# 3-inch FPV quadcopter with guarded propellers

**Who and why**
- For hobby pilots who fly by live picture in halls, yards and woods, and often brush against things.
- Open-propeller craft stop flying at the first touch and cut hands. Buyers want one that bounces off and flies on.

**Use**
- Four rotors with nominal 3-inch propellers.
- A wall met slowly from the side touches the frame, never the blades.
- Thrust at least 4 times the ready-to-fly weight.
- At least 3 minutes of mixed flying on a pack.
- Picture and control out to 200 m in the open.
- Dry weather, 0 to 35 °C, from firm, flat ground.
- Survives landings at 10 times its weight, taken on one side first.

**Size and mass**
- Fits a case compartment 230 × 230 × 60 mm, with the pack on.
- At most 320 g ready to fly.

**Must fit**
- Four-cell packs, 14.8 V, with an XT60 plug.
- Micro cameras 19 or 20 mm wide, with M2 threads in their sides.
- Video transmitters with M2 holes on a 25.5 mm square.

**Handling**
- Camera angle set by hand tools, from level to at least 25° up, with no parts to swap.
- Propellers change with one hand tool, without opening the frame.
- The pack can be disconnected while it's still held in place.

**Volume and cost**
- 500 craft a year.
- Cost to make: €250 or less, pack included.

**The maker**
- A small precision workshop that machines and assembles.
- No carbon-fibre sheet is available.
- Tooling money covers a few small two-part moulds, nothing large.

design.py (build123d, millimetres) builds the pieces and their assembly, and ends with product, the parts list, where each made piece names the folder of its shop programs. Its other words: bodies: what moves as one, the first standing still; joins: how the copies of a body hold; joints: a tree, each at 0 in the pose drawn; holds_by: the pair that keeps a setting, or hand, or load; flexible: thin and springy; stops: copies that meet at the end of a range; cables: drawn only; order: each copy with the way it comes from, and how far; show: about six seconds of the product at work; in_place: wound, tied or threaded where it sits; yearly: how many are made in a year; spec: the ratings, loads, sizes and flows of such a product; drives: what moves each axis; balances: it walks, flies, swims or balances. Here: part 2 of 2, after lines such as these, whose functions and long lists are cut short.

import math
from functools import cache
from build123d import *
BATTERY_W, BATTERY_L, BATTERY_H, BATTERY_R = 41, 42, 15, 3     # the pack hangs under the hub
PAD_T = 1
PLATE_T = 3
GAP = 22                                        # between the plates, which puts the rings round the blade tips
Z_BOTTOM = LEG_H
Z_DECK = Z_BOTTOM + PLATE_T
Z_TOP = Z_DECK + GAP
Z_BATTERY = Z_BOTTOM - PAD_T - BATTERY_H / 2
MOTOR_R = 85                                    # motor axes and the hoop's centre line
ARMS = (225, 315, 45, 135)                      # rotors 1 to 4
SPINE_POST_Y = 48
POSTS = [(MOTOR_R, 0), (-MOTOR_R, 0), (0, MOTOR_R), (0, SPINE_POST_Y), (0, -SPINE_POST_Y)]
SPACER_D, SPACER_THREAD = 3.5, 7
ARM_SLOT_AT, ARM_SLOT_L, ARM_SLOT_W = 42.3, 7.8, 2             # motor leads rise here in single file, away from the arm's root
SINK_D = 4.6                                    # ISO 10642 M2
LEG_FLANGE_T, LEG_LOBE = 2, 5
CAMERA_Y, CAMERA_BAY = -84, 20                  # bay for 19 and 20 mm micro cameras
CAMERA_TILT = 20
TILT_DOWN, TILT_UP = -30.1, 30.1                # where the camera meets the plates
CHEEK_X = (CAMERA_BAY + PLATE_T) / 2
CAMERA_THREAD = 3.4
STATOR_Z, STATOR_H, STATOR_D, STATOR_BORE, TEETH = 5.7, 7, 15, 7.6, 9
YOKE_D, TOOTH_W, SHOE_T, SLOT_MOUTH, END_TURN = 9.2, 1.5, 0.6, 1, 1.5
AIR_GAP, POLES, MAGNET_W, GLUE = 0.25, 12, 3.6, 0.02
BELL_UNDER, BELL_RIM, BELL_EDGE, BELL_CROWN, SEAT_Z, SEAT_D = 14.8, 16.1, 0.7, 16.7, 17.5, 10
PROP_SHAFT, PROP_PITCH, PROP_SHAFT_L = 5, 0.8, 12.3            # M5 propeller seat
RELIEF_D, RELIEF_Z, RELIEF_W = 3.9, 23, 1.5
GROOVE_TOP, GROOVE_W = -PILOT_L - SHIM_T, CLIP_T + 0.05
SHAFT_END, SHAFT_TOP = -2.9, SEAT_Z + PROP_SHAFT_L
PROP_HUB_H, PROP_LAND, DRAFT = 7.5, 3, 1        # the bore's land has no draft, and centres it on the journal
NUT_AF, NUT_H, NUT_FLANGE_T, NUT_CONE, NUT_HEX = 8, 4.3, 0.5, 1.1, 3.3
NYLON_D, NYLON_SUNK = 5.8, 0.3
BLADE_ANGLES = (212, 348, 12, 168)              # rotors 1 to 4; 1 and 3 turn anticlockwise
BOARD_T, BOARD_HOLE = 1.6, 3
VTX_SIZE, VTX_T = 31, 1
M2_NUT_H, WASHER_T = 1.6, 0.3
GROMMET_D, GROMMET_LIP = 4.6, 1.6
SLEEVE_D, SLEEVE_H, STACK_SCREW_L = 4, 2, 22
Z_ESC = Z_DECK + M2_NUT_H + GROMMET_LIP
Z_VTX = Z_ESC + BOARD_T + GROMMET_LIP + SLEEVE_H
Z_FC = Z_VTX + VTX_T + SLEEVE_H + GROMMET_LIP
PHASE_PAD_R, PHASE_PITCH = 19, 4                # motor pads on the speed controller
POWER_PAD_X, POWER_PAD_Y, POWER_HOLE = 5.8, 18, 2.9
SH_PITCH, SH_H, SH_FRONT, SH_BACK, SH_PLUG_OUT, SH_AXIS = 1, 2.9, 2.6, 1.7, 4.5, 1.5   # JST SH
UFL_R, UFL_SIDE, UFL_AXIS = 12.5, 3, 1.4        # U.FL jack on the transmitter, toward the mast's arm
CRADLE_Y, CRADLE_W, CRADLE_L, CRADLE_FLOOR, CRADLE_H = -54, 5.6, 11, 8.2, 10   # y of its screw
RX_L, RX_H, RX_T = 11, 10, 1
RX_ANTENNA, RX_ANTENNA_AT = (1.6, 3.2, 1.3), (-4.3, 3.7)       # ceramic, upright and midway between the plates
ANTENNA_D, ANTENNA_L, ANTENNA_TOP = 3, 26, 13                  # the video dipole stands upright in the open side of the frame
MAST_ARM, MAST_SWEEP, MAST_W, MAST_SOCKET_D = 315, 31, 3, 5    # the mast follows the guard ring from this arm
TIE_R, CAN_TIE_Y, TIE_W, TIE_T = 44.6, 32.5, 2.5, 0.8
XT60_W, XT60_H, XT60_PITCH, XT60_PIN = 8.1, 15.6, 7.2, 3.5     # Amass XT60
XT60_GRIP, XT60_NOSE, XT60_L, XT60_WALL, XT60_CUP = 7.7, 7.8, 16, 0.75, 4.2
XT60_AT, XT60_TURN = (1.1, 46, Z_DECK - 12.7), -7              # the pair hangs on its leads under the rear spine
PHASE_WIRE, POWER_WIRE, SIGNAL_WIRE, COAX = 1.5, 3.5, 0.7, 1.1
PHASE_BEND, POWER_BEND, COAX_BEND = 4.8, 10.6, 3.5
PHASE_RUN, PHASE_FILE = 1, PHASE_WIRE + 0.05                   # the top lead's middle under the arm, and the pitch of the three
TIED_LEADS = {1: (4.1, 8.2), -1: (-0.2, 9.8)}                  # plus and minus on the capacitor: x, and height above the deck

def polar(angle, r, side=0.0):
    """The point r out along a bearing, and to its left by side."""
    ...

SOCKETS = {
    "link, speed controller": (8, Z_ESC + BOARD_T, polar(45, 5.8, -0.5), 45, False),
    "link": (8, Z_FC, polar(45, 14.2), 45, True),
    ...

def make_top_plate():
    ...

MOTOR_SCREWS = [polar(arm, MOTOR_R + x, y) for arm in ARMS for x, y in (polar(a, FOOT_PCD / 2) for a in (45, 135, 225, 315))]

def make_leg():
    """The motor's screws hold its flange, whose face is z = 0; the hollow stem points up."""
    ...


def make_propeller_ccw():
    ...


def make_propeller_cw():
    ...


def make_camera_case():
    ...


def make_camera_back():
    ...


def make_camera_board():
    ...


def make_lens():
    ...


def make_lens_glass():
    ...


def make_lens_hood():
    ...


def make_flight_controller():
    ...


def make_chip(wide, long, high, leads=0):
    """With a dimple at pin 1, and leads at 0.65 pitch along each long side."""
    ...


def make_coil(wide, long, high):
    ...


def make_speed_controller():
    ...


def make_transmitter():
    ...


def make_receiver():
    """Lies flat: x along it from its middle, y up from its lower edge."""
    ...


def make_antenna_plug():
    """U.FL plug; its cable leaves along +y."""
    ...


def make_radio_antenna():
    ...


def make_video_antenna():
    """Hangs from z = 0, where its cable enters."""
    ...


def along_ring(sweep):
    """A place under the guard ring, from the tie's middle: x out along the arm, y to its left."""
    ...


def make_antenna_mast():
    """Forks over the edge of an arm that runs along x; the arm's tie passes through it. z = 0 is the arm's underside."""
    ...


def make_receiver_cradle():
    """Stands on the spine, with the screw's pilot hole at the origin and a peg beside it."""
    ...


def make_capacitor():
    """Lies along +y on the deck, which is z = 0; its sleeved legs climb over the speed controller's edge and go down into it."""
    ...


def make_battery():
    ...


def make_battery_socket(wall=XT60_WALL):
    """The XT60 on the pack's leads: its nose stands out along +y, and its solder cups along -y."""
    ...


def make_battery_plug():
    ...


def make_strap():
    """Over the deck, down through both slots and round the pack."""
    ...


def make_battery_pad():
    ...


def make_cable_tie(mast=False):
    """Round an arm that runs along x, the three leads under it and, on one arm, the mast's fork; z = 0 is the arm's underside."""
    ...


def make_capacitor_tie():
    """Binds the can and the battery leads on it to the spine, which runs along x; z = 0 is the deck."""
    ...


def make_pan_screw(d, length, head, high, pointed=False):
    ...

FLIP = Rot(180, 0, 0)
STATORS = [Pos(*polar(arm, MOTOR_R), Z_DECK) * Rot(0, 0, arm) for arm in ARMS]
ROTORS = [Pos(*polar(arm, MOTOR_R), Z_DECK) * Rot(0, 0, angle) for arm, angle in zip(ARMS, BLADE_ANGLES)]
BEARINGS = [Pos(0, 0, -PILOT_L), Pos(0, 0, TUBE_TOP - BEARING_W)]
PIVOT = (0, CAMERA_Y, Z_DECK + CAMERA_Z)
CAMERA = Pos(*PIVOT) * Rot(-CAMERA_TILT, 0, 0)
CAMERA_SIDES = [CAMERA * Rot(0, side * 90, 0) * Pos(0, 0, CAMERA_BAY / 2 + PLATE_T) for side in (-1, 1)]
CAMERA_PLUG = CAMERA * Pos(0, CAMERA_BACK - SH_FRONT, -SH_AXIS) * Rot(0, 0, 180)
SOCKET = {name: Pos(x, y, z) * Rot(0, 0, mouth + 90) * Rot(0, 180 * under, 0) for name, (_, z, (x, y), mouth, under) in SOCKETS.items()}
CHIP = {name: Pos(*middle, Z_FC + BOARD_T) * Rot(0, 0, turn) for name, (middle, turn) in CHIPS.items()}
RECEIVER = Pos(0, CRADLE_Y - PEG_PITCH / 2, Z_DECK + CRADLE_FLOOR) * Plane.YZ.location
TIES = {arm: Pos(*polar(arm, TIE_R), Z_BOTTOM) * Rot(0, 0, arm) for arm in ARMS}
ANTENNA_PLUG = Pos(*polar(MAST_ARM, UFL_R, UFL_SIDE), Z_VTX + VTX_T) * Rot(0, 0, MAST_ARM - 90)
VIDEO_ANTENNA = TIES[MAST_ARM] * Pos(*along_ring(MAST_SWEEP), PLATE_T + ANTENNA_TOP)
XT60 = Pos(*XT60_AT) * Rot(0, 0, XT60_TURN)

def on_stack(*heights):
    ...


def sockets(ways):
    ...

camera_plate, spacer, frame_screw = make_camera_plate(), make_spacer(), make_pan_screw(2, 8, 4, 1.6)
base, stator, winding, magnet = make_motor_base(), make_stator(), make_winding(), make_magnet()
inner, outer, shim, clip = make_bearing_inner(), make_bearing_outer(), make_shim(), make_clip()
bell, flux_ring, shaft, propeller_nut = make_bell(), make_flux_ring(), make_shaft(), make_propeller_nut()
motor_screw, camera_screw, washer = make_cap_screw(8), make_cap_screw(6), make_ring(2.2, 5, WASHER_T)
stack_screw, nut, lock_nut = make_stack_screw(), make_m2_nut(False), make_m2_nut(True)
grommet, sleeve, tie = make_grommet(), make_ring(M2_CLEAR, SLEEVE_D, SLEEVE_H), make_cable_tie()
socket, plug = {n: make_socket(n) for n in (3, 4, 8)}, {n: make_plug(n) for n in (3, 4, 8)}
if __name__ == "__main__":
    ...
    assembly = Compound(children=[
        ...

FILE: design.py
        Pos(0, 0, Z_TOP) * make_top_plate(),  # Top plate-1
        *[Pos(x - PLATE_T / 2, CAMERA_Y, Z_DECK) * Plane.YZ.location * camera_plate for x in (-CHEEK_X, CHEEK_X)],  # Camera plate
        *[Pos(x, y, Z_DECK) * spacer for x, y in POSTS],  # Spacer
        *[Pos(x, y, Z_BOTTOM) * FLIP * frame_screw for x, y in POSTS],  # Frame screw
        *[Pos(x, y, Z_TOP + PLATE_T) * frame_screw for x, y in POSTS],  # Frame screw
        *[place * base for place in STATORS],  # Motor base
        *[place * stator for place in STATORS],  # Stator
        *[place * winding for place in STATORS],  # Winding
        *[place * seat * outer for place in STATORS for seat in BEARINGS],  # Bearing outer ring
        *[place * Pos(0, 0, -PLATE_T) * FLIP * make_leg() for place in STATORS],  # Leg
        *[Pos(x, y, Z_BOTTOM - LEG_FLANGE_T) * FLIP * motor_screw for x, y in MOTOR_SCREWS],  # Motor screw
        *[place * seat * inner for place in ROTORS for seat in BEARINGS],  # Bearing inner ring
        *[place * shaft for place in ROTORS],  # Motor shaft
        *[place * bell for place in ROTORS],  # Bell
        *[place * flux_ring for place in ROTORS],  # Flux ring
        *[place * Rot(0, 0, 360 * k / POLES) * magnet for place in ROTORS for k in range(POLES)],  # Magnet
        *[place * Pos(0, 0, GROOVE_TOP) * shim for place in ROTORS],  # Shim
        *[place * Pos(0, 0, GROOVE_TOP - GROOVE_W) * clip for place in ROTORS],  # Shaft clip
        *[place * Pos(0, 0, SEAT_Z) * make_propeller_ccw() for place in ROTORS[::2]],  # Propeller CCW
        *[place * Pos(0, 0, SEAT_Z) * make_propeller_cw() for place in ROTORS[1::2]],  # Propeller CW
        *[place * Pos(0, 0, SEAT_Z + PROP_HUB_H) * propeller_nut for place in ROTORS],  # Propeller nut
        *[TIES[arm] * tie for arm in ARMS if arm != MAST_ARM],  # Cable tie
        TIES[MAST_ARM] * make_cable_tie(mast=True),  # Mast tie-1
        CAMERA * make_camera_case(),  # Camera case-1
        CAMERA * make_camera_back(),  # Camera back-1
        CAMERA * make_camera_board(),  # Camera sensor board-1
        CAMERA * make_lens(),  # Lens barrel-1
        CAMERA * make_lens_glass(),  # Lens glass-1
        CAMERA * make_lens_hood(),  # Lens hood-1
        *[place * washer for place in CAMERA_SIDES],  # Camera washer
        *[place * Pos(0, 0, WASHER_T) * camera_screw for place in CAMERA_SIDES],  # Camera screw
        *[place * FLIP * stack_screw for place in on_stack(Z_BOTTOM + SINK_D / 2 - 2.24)],  # Stack screw
        *[place * nut for place in on_stack(Z_DECK)],  # Stack nut
        *[place * grommet for place in on_stack(Z_ESC - GROMMET_LIP, Z_FC - GROMMET_LIP)],  # Grommet
        *[place * sleeve for place in on_stack(Z_VTX - SLEEVE_H, Z_VTX + VTX_T)],  # Stack sleeve
        *[place * lock_nut for place in on_stack(Z_FC + BOARD_T + GROMMET_LIP)],  # Stack lock nut
        Pos(0, 0, Z_ESC) * make_speed_controller(),  # Speed controller-1
        Pos(0, 0, Z_DECK) * make_capacitor(),  # Capacitor-1
        Pos(0, CAN_TIE_Y, Z_DECK) * Rot(0, 0, -90) * make_capacitor_tie(),  # Capacitor tie-1
        Pos(0, 0, Z_VTX) * make_transmitter(),  # Video transmitter-1
        Pos(0, 0, Z_FC) * make_flight_controller(),  # Flight controller-1
        CHIP["processor"] * make_chip(7, 7, 0.6),  # Processor-1
        CHIP["gyro"] * make_chip(4, 4, 0.9),  # Gyro-1
        CHIP["overlay"] * make_chip(4.4, 9.7, 1.1, leads=14),  # Overlay chip-1
        CHIP["barometer"] * make_chip(2, 2.5, 0.95),  # Barometer-1
        CHIP["5 V coil"] * make_coil(3, 3, 1.5),  # Large coil-1
        CHIP["9 V coil"] * make_coil(2.5, 2, 1.2),  # Small coil-1
        *[place * socket[8] for place in sockets(8)],  # Socket 8-way
        *[place * socket[4] for place in sockets(4)],  # Socket 4-way
        *[place * socket[3] for place in sockets(3)],  # Socket 3-way
        *[place * plug[8] for place in sockets(8)],  # Plug 8-way
        *[place * plug[4] for place in sockets(4)],  # Plug 4-way
        *[place * plug[3] for place in (*sockets(3), CAMERA_PLUG)],  # Plug 3-way
        TIES[MAST_ARM] * make_antenna_mast(),  # Antenna mast-1
        Pos(0, CRADLE_Y, Z_DECK) * Rot(0, 0, 180) * make_receiver_cradle(),  # Receiver cradle-1
        Pos(0, CRADLE_Y, Z_BOTTOM) * FLIP * make_pan_screw(2.2, 9.5, 4.2, 1.8, pointed=True),  # Holder screw-1
        RECEIVER * make_receiver(),  # Receiver-1
        RECEIVER * Pos(*RX_ANTENNA_AT, RX_T / 2) * make_radio_antenna(),  # Radio antenna-1
        ANTENNA_PLUG * make_antenna_plug(),  # Antenna plug-1
        VIDEO_ANTENNA * make_video_antenna(),  # Video antenna-1
        Pos(0, 0, Z_BOTTOM - PAD_T) * make_battery_pad(),  # Battery pad-1
        Pos(0, 0, Z_BATTERY) * make_battery(),  # Battery-1
        XT60 * make_battery_socket(),  # Battery socket-1
        XT60 * make_battery_plug(),  # Battery plug-1
        make_strap(),  # Battery strap-1
    ])


# ======== Cables
def unit(*v):
    return [c / math.hypot(*v) for c in v]


def along_arm(arm, *points):
    """Points given as r, side, z and a heading in the same terms."""
    return [["frame", [*polar(arm, r, side), z], unit(*polar(arm, dr, ds), dz)] for r, side, z, (dr, ds, dz) in points]


def on_frame(*points):
    return [["frame", list(point), unit(*heading)] for point, heading in points]


def wire_end(place, ways, k, leaving, body="frame"):
    """Where wire k meets the back of a plug."""
    point, out = ((place * Pos((k - (ways - 1) / 2) * SH_PITCH, -SH_PLUG_OUT - more, SH_AXIS)).position for more in (0, 1))
    return [body, list(point), list((out - point) * (1 if leaving else -1))]


def cable(d, colour, through):
    return {"d": d, "finish": f"{colour} rubber", "through": through}


INWARD, OUTWARD, RISING, FALLING, FORE, AFT = (-1, 0, 0), (1, 0, 0), (0, 0, 1), (0, 0, -1), (0, -1, 0), (0, 1, 0)


def placed(place, *points):
    """Points and headings given in a placed piece's own terms."""
    return on_frame(*(((place * Pos(*point)).position, (Rot(*place.orientation) * Pos(*heading)).position) for point, heading in points))


def phase_lead(arm, side):
    """From the coils down through the motor pad, under the arm, and up through it in single file to the speed controller."""
    start, sag = (6.6, 4.4) if side else (6.2, 5)
    first, second = PHASE_BEND + (1 + side) * PHASE_FILE, PHASE_BEND + (1 - side) * PHASE_FILE
    middle, pad = Z_BOTTOM - PHASE_RUN + PHASE_BEND, Z_ESC + BOARD_T + PHASE_WIRE / 2
    rise, run = ARM_SLOT_AT - 1.4 - side * PHASE_FILE, middle - first
    return cable(PHASE_WIRE, "black", along_arm(
        arm, (MOTOR_R - start, side * 1.6, Z_DECK + STATOR_Z - END_TURN, FALLING), (MOTOR_R - start, side * 1.6, Z_DECK - sag + PHASE_BEND, FALLING),
        (MOTOR_R - start - PHASE_BEND, side * 1.6, Z_DECK - sag, INWARD), (60, side * 1.6, run, INWARD), (rise + first, 0, run, INWARD),
        (rise, 0, middle, RISING), (rise - second, 0, middle + second, INWARD), (PHASE_PAD_R, side * PHASE_PITCH, pad, INWARD)))


def pack_lead(side):
    """From the pack's end to its XT60; side 1 is plus."""
    z = side * XT60_PITCH / 2
    return cable(POWER_WIRE, "red" if side > 0 else "black",
                 on_frame(((-1, BATTERY_L / 2, Z_BATTERY + z), AFT)) + placed(XT60, ((0, -XT60_GRIP - XT60_CUP, z), AFT)))


def power_lead(side):
    """From the XT60 plug up past the spine's side and forward to the speed controller. It is free as far as the tie, so the plug comes out to the hand."""
    cup, z, middle = XT60_L + XT60_CUP, side * XT60_PITCH / 2, XT60_PITCH / 2 + POWER_BEND
    (x, tied), past_post = TIED_LEADS[side], (SPACER_D + POWER_WIRE) / 2 + 0.2
    if side > 0:
        colour, wide, lower, height, sinking, landing = "red", POWER_BEND, [], 8.7, 0, 0.2
    else:  # outside the plus lead, and over it
        colour, wide, height, sinking, landing = "black", POWER_BEND + POWER_WIRE + 0.1, 13.3, 0.15, 0.8
        lower = [((0, cup + wide - POWER_BEND, z), AFT), ((0, cup + wide, z + POWER_BEND), RISING)]
    turn = placed(XT60, ((0, cup, z), AFT), *lower, ((0, cup + wide, middle), RISING), ((0, cup, middle + wide), FORE))
    return cable(POWER_WIRE, colour, turn + on_frame(
        ((past_post, SPINE_POST_Y, Z_DECK + height), (0, -1, -sinking)), ((x, CAN_TIE_Y, Z_DECK + tied), FORE),
        ((side * POWER_PAD_X, POWER_PAD_Y, Z_ESC + BOARD_T + POWER_WIRE / 2), (side * 0.2, -1, -landing))))


def board_loop(low, high, colours, lift=0):
    """A flat lead that turns back on itself between two sockets that face the same way."""
    ways, _, _, mouth, _ = SOCKETS[low]
    leads = []
    for k, colour in enumerate(colours):
        a, b = wire_end(SOCKET[low], ways, k, True), wire_end(SOCKET[high], ways, ways - 1 - k if SOCKETS[high][4] else k, False)
        reach = (b[1][2] - a[1][2] - lift) / 2
        x, y = polar(mouth, reach)
        leads.append(cable(SIGNAL_WIRE, colour, [a, ["frame", [*b[1][:2], a[1][2] + lift], a[2]], ["frame", [b[1][0] + x, b[1][1] + y, b[1][2] - reach], list(RISING)], b]))
    return leads


def radio_wire(k, colour):
    start, z = wire_end(SOCKET["radio"], 4, k, True), Z_FC - SH_AXIS + (k - 1.5) * SH_PITCH
    return cable(SIGNAL_WIRE, colour, [start, *on_frame(
        ((2.3, -26, z), FORE), ((2.3, -SPINE_POST_Y, z + 2), FORE), ((RX_T / 2 + SIGNAL_WIRE / 2, CRADLE_Y + 1, z + 2), FORE))])


def camera_wire(k, colour):
    """The hump past the post is slack for the camera's tilt."""
    start, z = wire_end(SOCKET["camera"], 3, k, True), Z_FC - SH_AXIS + (k - 1) * SH_PITCH
    return cable(SIGNAL_WIRE, colour, [start, *on_frame(((-2.3, -26, z), FORE), ((-2.3, -40, z), FORE), ((-2.3, -53, z + 6), FORE), ((-2.3, -63, z), (0, -1, -1))),
                                       wire_end(CAMERA_PLUG, 3, k, False, "camera")])


def coax():
    """From the transmitter out over the arm, along the mast, and down into the antenna."""
    z, sweep = PLATE_T + ANTENNA_TOP + COAX_BEND, MAST_SWEEP - math.degrees(COAX_BEND / (MOTOR_R - TIE_R))
    over = [((*along_ring(a), z), (*polar(90 - a, 1), 0)) for a in (10, sweep)]
    return cable(COAX, "grey", placed(ANTENNA_PLUG, ((0, 3, UFL_AXIS), AFT)) + placed(TIES[MAST_ARM], ((-4.5, UFL_SIDE, z), OUTWARD), *over)
                 + placed(VIDEO_ANTENNA, ((0, 0, 0), FALLING)))


# ======== Product
def copies(name, count, first=1):
    return [f"{name}-{first + k}" for k in range(count)]


PROPELLERS = ["Propeller CCW-1", "Propeller CW-1", "Propeller CCW-2", "Propeller CW-2"]
MOTORS = (1, 2, 3, 4)
CAMERA_UNIT = ["Camera case-1", "Camera back-1", "Camera sensor board-1", "Lens barrel-1", "Lens glass-1", "Lens hood-1"]
CAMERA_NAME = "FPV camera 1200 TVL, 20 mm, 5 V 0.6 W"
STATOR_NAME = "wound stator 1507, 9 teeth, for a 4100 rpm/V brushless motor 16.8 V 34 A"
BATTERY_NAME = "lithium polymer pack 4S 14.8 V 500 mAh 130C with XT60 lead and balance socket"
RECEIVER_NAME = "radio receiver 2.4 GHz with ceramic antenna, 5 V 0.4 W"
BEARING_NAME = "ball bearing MR63ZZ 3 x 6 x 2.5"
CHIP_COPIES = ["Processor-1", "Gyro-1", "Overlay chip-1", "Barometer-1", "Large coil-1", "Small coil-1"]
EPOXY = {"material": "epoxy", "finish": "dark grey plastic"}
GREY, ABOVE, BELOW = "#d4d4d4 plastic", [0, 0, 1], [0, 0, -1]


def magnets(m):
    return copies("Magnet", POLES, POLES * (m - 1) + 1)


def put(what, way=None, travel=None):
    return {"put": what, "from": list(way), "travel": travel} if way else {"put": what}


def tapped(d, pitch, start, end):
    return {"male": False, "d": d, "pitch": pitch, "from": start, "to": end}


def motor_steps(m):
    lower, upper = ([f"Bearing {ring} ring-{n}" for ring in ("outer", "inner")] for n in (2 * m - 1, 2 * m))
    return [  # each bell is balanced to G6.3 with a dab of epoxy once its magnets have set
        {"group": f"bell {m}", "steps": [put([f"Bell-{m}"]), put([f"Motor shaft-{m}"], BELOW, 20), put([f"Flux ring-{m}"], BELOW, 20), put(magnets(m), BELOW, 20)]},
        {"group": f"motor {m}", "steps": [
            put([f"Motor base-{m}"]), put(lower, BELOW, 6), put(upper, ABOVE, 6), put([f"Stator-{m}", f"Winding-{m}"], ABOVE, 12), put([f"@bell {m}"], ABOVE, 20),
            put([f"Shim-{m}"], BELOW, 4), put([f"Shaft clip-{m}"], (*polar(BLADE_ANGLES[m - 1], -1), 0), 15)]}]


def plug_in(copy, socket_name):
    return put([copy], (*polar(SOCKETS[socket_name][3], 1), 0), 4)


product = {
    "name": "3-inch hoop-frame FPV quadcopter",
    "yearly": 500,
    "pieces": {
        "Bottom plate": {"folder": "bottom_plate", "material": "phenolic laminate", "finish": GREY},
        "Top plate": {"folder": "top_plate", "material": "phenolic laminate", "finish": GREY},
        "Camera plate": {"folder": "camera_plate", "material": "phenolic laminate", "finish": GREY},
        "Motor base": {"folder": "motor_base", "material": "aluminium 7075-T6", "finish": "black anodised"},
        "Bell": {"folder": "bell", "material": "aluminium 7075-T6", "finish": "black anodised"},
        "Flux ring": {"folder": "flux_ring", "material": "free-cutting steel 11SMnPb30", "finish": "blackened steel"},
        "Motor shaft": {"folder": "motor_shaft", "material": "stainless steel 420", "finish": "stainless steel",
                        "threads": [{"male": True, "d": PROP_SHAFT, "pitch": PROP_PITCH, "from": [0, 0, SHAFT_TOP], "to": [0, 0, RELIEF_Z + RELIEF_W]}]},
        "Propeller CCW": {"folder": "propeller_ccw", "material": "PC", "finish": "#c8c8c8 plastic"},
        "Propeller CW": {"folder": "propeller_cw", "material": "PC", "finish": "#c8c8c8 plastic"},
        "Flight controller": {"folder": "flight_controller", "material": "FR4", "finish": "#dcdcdc plastic"},
        "Speed controller": {"folder": "speed_controller", "material": "FR4", "finish": "#dcdcdc plastic"},
        "Leg": {"folder": "leg", "material": "PA6-GF30", "finish": "grey plastic"},
        "Antenna mast": {"folder": "antenna_mast", "material": "PA12", "finish": "grey plastic"},
        "Receiver cradle": {"folder": "receiver_cradle", "material": "PA12", "finish": "grey plastic"},
        "Battery pad": {"folder": "battery_pad", "material": "rubber", "finish": "black rubber"},
        "Spacer": {"bought": "round threaded spacer M2 x 22, 3.5 across", "material": "aluminium", "finish": "aluminium", "grams": 0.48,
                   "threads": [tapped(2, 0.4, [0, 0, 0], [0, 0, SPACER_THREAD]), tapped(2, 0.4, [0, 0, GAP], [0, 0, GAP - SPACER_THREAD])]},
        "Frame screw": {"bought": "ISO7045 M2x8 with thread lock"},
        "Motor screw": {"bought": "ISO4762 M2x8 with thread lock"},
        "Camera screw": {"bought": "ISO4762 M2x6 with thread lock"},
        "Camera washer": {"bought": "ISO7089 M2"},
        "Stack screw": {"bought": "ISO10642 M2x22 with thread lock"},
        "Stack nut": {"bought": "ISO4032 M2"},
        "Stack lock nut": {"bought": "ISO10511 M2"},
        "Holder screw": {"bought": "TAPPING 2.2x9.5"},
        "Shaft clip": {"bought": "DIN6799 2.3"},
        "Shim": {"bought": "shim washer 3 x 4 x 0.2", "material": "brass", "finish": "brass", "grams": 0.01},
        "Stator": {"bought": STATOR_NAME, "material": "electrical steel", "finish": "#5d7a5f paint", "grams": 3.4},
        "Winding": {"bought": STATOR_NAME, "material": "copper", "finish": "copper", "grams": 2.4},
        "Magnet": {"bought": "arc magnet N52H 7 x 3.6 x 1.4", "material": "neodymium", "finish": "nickel", "grams": 0.28},
        "Bearing outer ring": {"bought": BEARING_NAME, "material": "steel", "finish": "steel", "grams": 0.19},
        "Bearing inner ring": {"bought": BEARING_NAME, "material": "steel", "finish": "steel", "grams": 0.08},
        "Propeller nut": {"bought": "low flanged nylon-insert propeller nut M5", "material": "aluminium", "finish": "aluminium", "grams": 0.7,
                          "threads": [tapped(PROP_SHAFT, PROP_PITCH, [0, 0, 0], [0, 0, NUT_H - NYLON_SUNK])]},
        **dict.fromkeys(("Cable tie", "Mast tie", "Capacitor tie"),
                        {"bought": "cable tie 2.5 x 80", "material": "PA6", "finish": "black plastic", "grams": 0.12, "flexible": True}),
        "Camera case": {"bought": CAMERA_NAME, "material": "aluminium", "finish": "#b4b4b4 paint", "grams": 4.5,
                        "threads": [tapped(2, 0.4, [side * CAMERA_BAY / 2, 0, 0], [side * (CAMERA_BAY / 2 - CAMERA_THREAD), 0, 0]) for side in (-1, 1)]},
        "Camera back": {"bought": CAMERA_NAME, "material": "ABS", "finish": "#a0a0a0 plastic", "grams": 0.8},
        "Camera sensor board": {"bought": CAMERA_NAME, "material": "FR4", "finish": "green plastic", "grams": 0.8},
        "Lens barrel": {"bought": CAMERA_NAME, "material": "aluminium", "finish": "black plastic", "grams": 2.4},
        "Lens glass": {"bought": CAMERA_NAME, "material": "glass", "finish": "#50555c plastic", "grams": 0.6},
        "Lens hood": {"bought": CAMERA_NAME, "material": "ABS", "finish": "#b4b4b4 plastic", "grams": 0.2},
        "Grommet": {"bought": "silicone damping grommet M2 for a 3 mm hole", "material": "silicone", "finish": "grey rubber", "grams": 0.06},
        "Stack sleeve": {"bought": "nylon spacer 2.2 x 4 x 2", "material": "PA6", "finish": "black plastic", "grams": 0.03},
        "Capacitor": {"bought": "low-ESR electrolytic capacitor 330 uF 35 V, 8 x 11.5", "material": "aluminium", "finish": "black plastic", "grams": 1.1},
        "Processor": {"bought": "microcontroller STM32F411CEU6, QFN-48", **EPOXY, "grams": 0.1},
        "Gyro": {"bought": "gyro and accelerometer MPU-6000, QFN-24", **EPOXY, "grams": 0.04},
        "Overlay chip": {"bought": "video overlay chip AT7456E, TSSOP-28", **EPOXY, "grams": 0.12},
        "Barometer": {"bought": "pressure sensor BMP280, LGA-8", "material": "steel", "finish": "nickel", "grams": 0.01},
        "Large coil": {"bought": "shielded inductor 4.7 uH, 3 x 3 x 1.5", "material": "ferrite", "finish": "grey plastic", "grams": 0.06},
        "Small coil": {"bought": "shielded inductor 10 uH, 2.5 x 2 x 1.2", "material": "ferrite", "finish": "grey plastic", "grams": 0.03},
        "Video transmitter": {"bought": "video transmitter 5.8 GHz 400 mW, 7 to 26 V 3 W, holes 25.5", "material": "FR4", "finish": "black plastic", "grams": 4.5},
        "Receiver": {"bought": RECEIVER_NAME, "material": "FR4", "finish": "#1f4f8f plastic", "grams": 0.5},
        "Antenna plug": {"bought": "U.FL plug", "material": "brass", "finish": "brass", "grams": 0.05},
        "Video antenna": {"bought": "sleeve dipole antenna 5.8 GHz", "material": "PVC", "finish": "black plastic", "grams": 0.6},
        "Radio antenna": {"bought": RECEIVER_NAME, "material": "ceramic", "finish": "white plastic", "grams": 0.03},
        **{f"Socket {n}-way": {"bought": f"JST SH side-entry socket, {n} ways", "material": "PA6", "finish": "#e8e2d0 plastic", "grams": 0.03 * n} for n in (3, 4, 8)},
        **{f"Plug {n}-way": {"bought": f"JST SH plug, {n} ways", "material": "PA6", "finish": "white plastic", "grams": 0.02 * n} for n in (3, 4, 8)},
        "Battery": {"bought": BATTERY_NAME, "material": "lithium polymer", "finish": "dark grey plastic", "grams": 57},
        "Battery socket": {"bought": BATTERY_NAME, "material": "PA6", "finish": "dark grey plastic", "grams": 3.4},
        "Battery plug": {"bought": "XT60 plug 30 A, 60 A in bursts", "material": "PA6", "finish": "dark grey plastic", "grams": 3.4},
        "Battery strap": {"bought": "hook-and-loop battery strap 15 x 150", "material": "fabric", "finish": "black fabric", "grams": 2, "flexible": True},
    },
    "bodies": {
        "frame": ["Bottom plate-1"],
        **{f"rotor {m}": [f"Motor shaft-{m}", f"Bell-{m}", f"Flux ring-{m}", *magnets(m), *copies("Bearing inner ring", 2, 2 * m - 1),
                          f"Shim-{m}", f"Shaft clip-{m}", PROPELLERS[m - 1], f"Propeller nut-{m}"] for m in MOTORS},
        "camera": [*CAMERA_UNIT, *copies("Camera screw", 2), *copies("Camera washer", 2), "Plug 3-way-2"],
    },
    "joins": [
        *[[f"Bearing outer ring-{2 * m - k}", f"Motor base-{m}", "press"] for m in MOTORS for k in (0, 1)],
        *[[f"Stator-{m}", f"Motor base-{m}", "glue"] for m in MOTORS],
        *[[f"Motor shaft-{m}", f"Bell-{m}", "press"] for m in MOTORS],
        *[[f"Flux ring-{m}", f"Bell-{m}", "press"] for m in MOTORS],
        *[[magnet, f"Flux ring-{m}", "glue"] for m in MOTORS for magnet in magnets(m)],
        *[[tie, "Bottom plate-1", "tie"] for tie in (*copies("Cable tie", 3), "Mast tie-1", "Capacitor tie-1")],
        ["Mast tie-1", "Antenna mast-1", "tie"], ["Capacitor tie-1", "Capacitor-1", "tie"],
        ["Capacitor-1", "Speed controller-1", "solder"], ["Socket 8-way-1", "Speed controller-1", "solder"],
        ["Socket 4-way-2", "Video transmitter-1", "solder"],  # the transmitter is bought with this socket on it
        *[[copy, "Flight controller-1", "solder"] for copy in (*CHIP_COPIES, "Socket 8-way-2", "Socket 4-way-1", "Socket 4-way-3", "Socket 3-way-1")],
        ["Battery plug-1", "Battery socket-1", "press"],
        *[[f"Plug {n}-way-{k}", f"Socket {n}-way-{k}", "press"] for n in (3, 4, 8) for k in range(1, len(sockets(n)) + 1)],
        ["Plug 3-way-2", "Camera back-1", "press"], ["Antenna plug-1", "Video transmitter-1", "press"],
        ["Video antenna-1", "Antenna mast-1", "glue"], ["Receiver-1", "Receiver cradle-1", "glue"],
        ["Battery pad-1", "Bottom plate-1", "glue"],
        ["Battery strap-1", "Battery-1", "tie"], ["Battery strap-1", "Bottom plate-1", "tie"],  # drawn tight and closed by hook and loop
    ],
    "joints": [
        *[{"name": f"rotor {m}", "type": "hinge", "on": "frame", "moves": f"rotor {m}", "at": [*polar(arm, MOTOR_R), Z_DECK + STATOR_Z], "axis": ABOVE} for m, arm in zip(MOTORS, ARMS)],
        {"name": "camera tilt", "type": "hinge", "on": "frame", "moves": "camera", "at": list(PIVOT), "axis": [-1, 0, 0],
         "range": [TILT_DOWN - CAMERA_TILT, TILT_UP - CAMERA_TILT], "holds_by": ["Camera case-1", "Camera plate-1"]},
    ],
    "stops": [{"joint": "camera tilt", "at": TILT_DOWN - CAMERA_TILT, "between": ["Lens hood-1", "Bottom plate-1"]},
              {"joint": "camera tilt", "at": TILT_UP - CAMERA_TILT, "between": ["Lens hood-1", "Top plate-1"]}],
    # 2.3 mN m an ampere, 34 A at most; with this propeller 12 A and 3.6 N at 40,000 rpm, and a hover at 17,500
    "drives": [{"joint": f"rotor {m}", "by": [f"Stator-{m}", f"Flux ring-{m}"], "rated": 0.035, "peak": 0.079, "speed": 240000, "brake": False} for m in MOTORS],
    "balances": True,
    # Rails: VBAT, 14.8 V (16.8 full) from the pack through the XT60 plug and 14 AWG leads; the pack gives 65 A;
    #   10 V 20 mA for the gates and 3.3 V 30 mA on the speed controller; 5 V 1 A and 9 V 0.5 A from the flight controller's step-down converters;
    #   3.3 V 150 mA from the 5 V or from USB, each behind its own diode, so that USB feeds no other rail.
    # The bridges step the voltage down, so the pack gives less current than the four motors take: 4 A in a hover, 35 A at 40,000 rpm,
    #   and 45 A at rated torque there, which empties it in 40 s. Peak torque is for the moment of spinning up from low speed.
    # The motors' rail has no fuse, as is usual on such craft. All four motor processors read the shunts (132 A full scale), hold the pack
    #   to 60 A, and cut a stalled motor; the flight controller reads current and voltage too, and warns at 14 V.
    # Motors 1 to 4: each has its own gate driver and six 60 A transistors, and three 24 AWG leads; the idle phase gives its position.
    # Eight-way link: VBAT behind a 2 A fuse, ground, four throttle signals, the shunts' current reading and a second ground.
    # Camera: 5 V, ground, video. Transmitter: 9 V, ground, video with overlay, control. Receiver: 5 V, ground, two serial lines.
    # Gyro, accelerometer and barometer are on the flight controller. There are no brakes, encoders or fans.
    # Stop: the radio's arming switch and the failsafe turn all gates off; pulling the XT60 apart cuts everything, with the pack still strapped on.
    "cables": [
        *[phase_lead(arm, side) for arm in ARMS for side in (-1, 0, 1)],
        *[lead(side) for lead in (pack_lead, power_lead) for side in (1, -1)],
        *board_loop("link, speed controller", "link", ("red", "black", "white", "white", "white", "white", "yellow", "black"), lift=0.8),
        *board_loop("video, transmitter", "video", ("red", "black", "yellow", "white")),
        *[radio_wire(k, colour) for k, colour in enumerate(("red", "black", "white", "yellow"))],
        *[camera_wire(k, colour) for k, colour in enumerate(("red", "black", "yellow"))],
        coax(),
    ],
    "order": [
        *[step for m in MOTORS for step in motor_steps(m)],
        {"group": "speed controller", "steps": [
            put(["Speed controller-1"]), put(["Socket 8-way-1"], ABOVE, 5), put(["Capacitor-1"], ABOVE, 5), put(copies("Grommet", 4), ABOVE, 8),
            {"put": ["Plug 8-way-1"], "path": [[*polar(45, 2.9), 0], [0, 0, 5]]}]},
        {"group": "transmitter", "steps": [put(["Video transmitter-1"]), put(["Socket 4-way-2"], ABOVE, 5)]},
        {"group": "flight controller", "steps": [
            put(["Flight controller-1"]), put([*CHIP_COPIES, "Socket 4-way-1"], ABOVE, 5), put(["Socket 8-way-2", "Socket 4-way-3", "Socket 3-way-1"], BELOW, 5),
            put(copies("Grommet", 4, 5), ABOVE, 8)]},
        {"group": "receiver", "steps": [put(["Receiver cradle-1"]), put(["Receiver-1", "Radio antenna-1"], ABOVE, 5)]},
        {"group": "video antenna", "steps": [put(["Antenna mast-1"]), put(["Video antenna-1"], ABOVE, 18)]},
        {"group": "camera", "steps": [
            put(CAMERA_UNIT), put(["Plug 3-way-2"], (0, *polar(-CAMERA_TILT, 1)), 5),
            *[put([f"{name}-{k}"], way, 10) for k, way in ((1, INWARD), (2, OUTWARD)) for name in ("Camera plate", "Camera washer", "Camera screw")]]},
        put(["Bottom plate-1"]),
        put([f"@motor {m}" for m in MOTORS], ABOVE, 10), put(copies("Leg", 4), BELOW, 10), put(copies("Motor screw", 16), BELOW, 25),
        put(["@video antenna"], (*polar(MAST_ARM, 0, 1), 0), 6), {"put": [*copies("Cable tie", 3), "Mast tie-1"], "in_place": "tied"},
        put(["@receiver"], ABOVE, 10), put(["Holder screw-1"], BELOW, 12),
        put(copies("Stack screw", 4), BELOW, 30), put(copies("Stack nut", 4), ABOVE, 25),
        put(["Battery pad-1"], BELOW, 5), {"put": ["Battery strap-1"], "in_place": "threaded"},  # while the deck is still open
        put(["@speed controller"], ABOVE, 25), {"put": ["Capacitor tie-1"], "in_place": "tied"},
        put(copies("Stack sleeve", 4), ABOVE, 20), put(["@transmitter"], ABOVE, 20), put(["Antenna plug-1"], ABOVE, 5), put(copies("Stack sleeve", 4, 5), ABOVE, 15),
        put(["@flight controller"], ABOVE, 15), put(copies("Stack lock nut", 4), ABOVE, 6),
        plug_in("Plug 8-way-2", "link"), plug_in("Plug 4-way-1", "video"), plug_in("Plug 4-way-2", "video, transmitter"),
        plug_in("Plug 4-way-3", "radio"),
        put(copies("Spacer", 5), ABOVE, 10), put(copies("Frame screw", 5), BELOW, 12),
        put(["@camera"], ABOVE, 10), plug_in("Plug 3-way-1", "camera"), put(["Top plate-1"], ABOVE, 10), put(copies("Frame screw", 5, 6), ABOVE, 12),
        put(PROPELLERS, ABOVE, 15), put(copies("Propeller nut", 4), ABOVE, 10),
        put(["Battery-1", "Battery socket-1"], BELOW, 20),  # the strap is opened for the pack, and closed over it
        put(["Battery plug-1"], (*polar(90 + XT60_TURN, 1), 0), 10),
    ],
    "show": [
        {"move": {"camera tilt": -CAMERA_TILT - 10}, "seconds": 0.8},
        {"move": {"camera tilt": 5}, "seconds": 0.8},
        {"move": {f"rotor {m}": 360 * (1 if m % 2 else -1) for m in MOTORS}, "seconds": 1.4},
        {"move": {f"rotor {m}": 2520 * (1 if m % 2 else -1) for m in MOTORS}, "seconds": 3, "steady": True},
    ],
    "spec": {"size": [205.2, 206.8, 57.4], "grams": 286, "volts": 14.8},
}
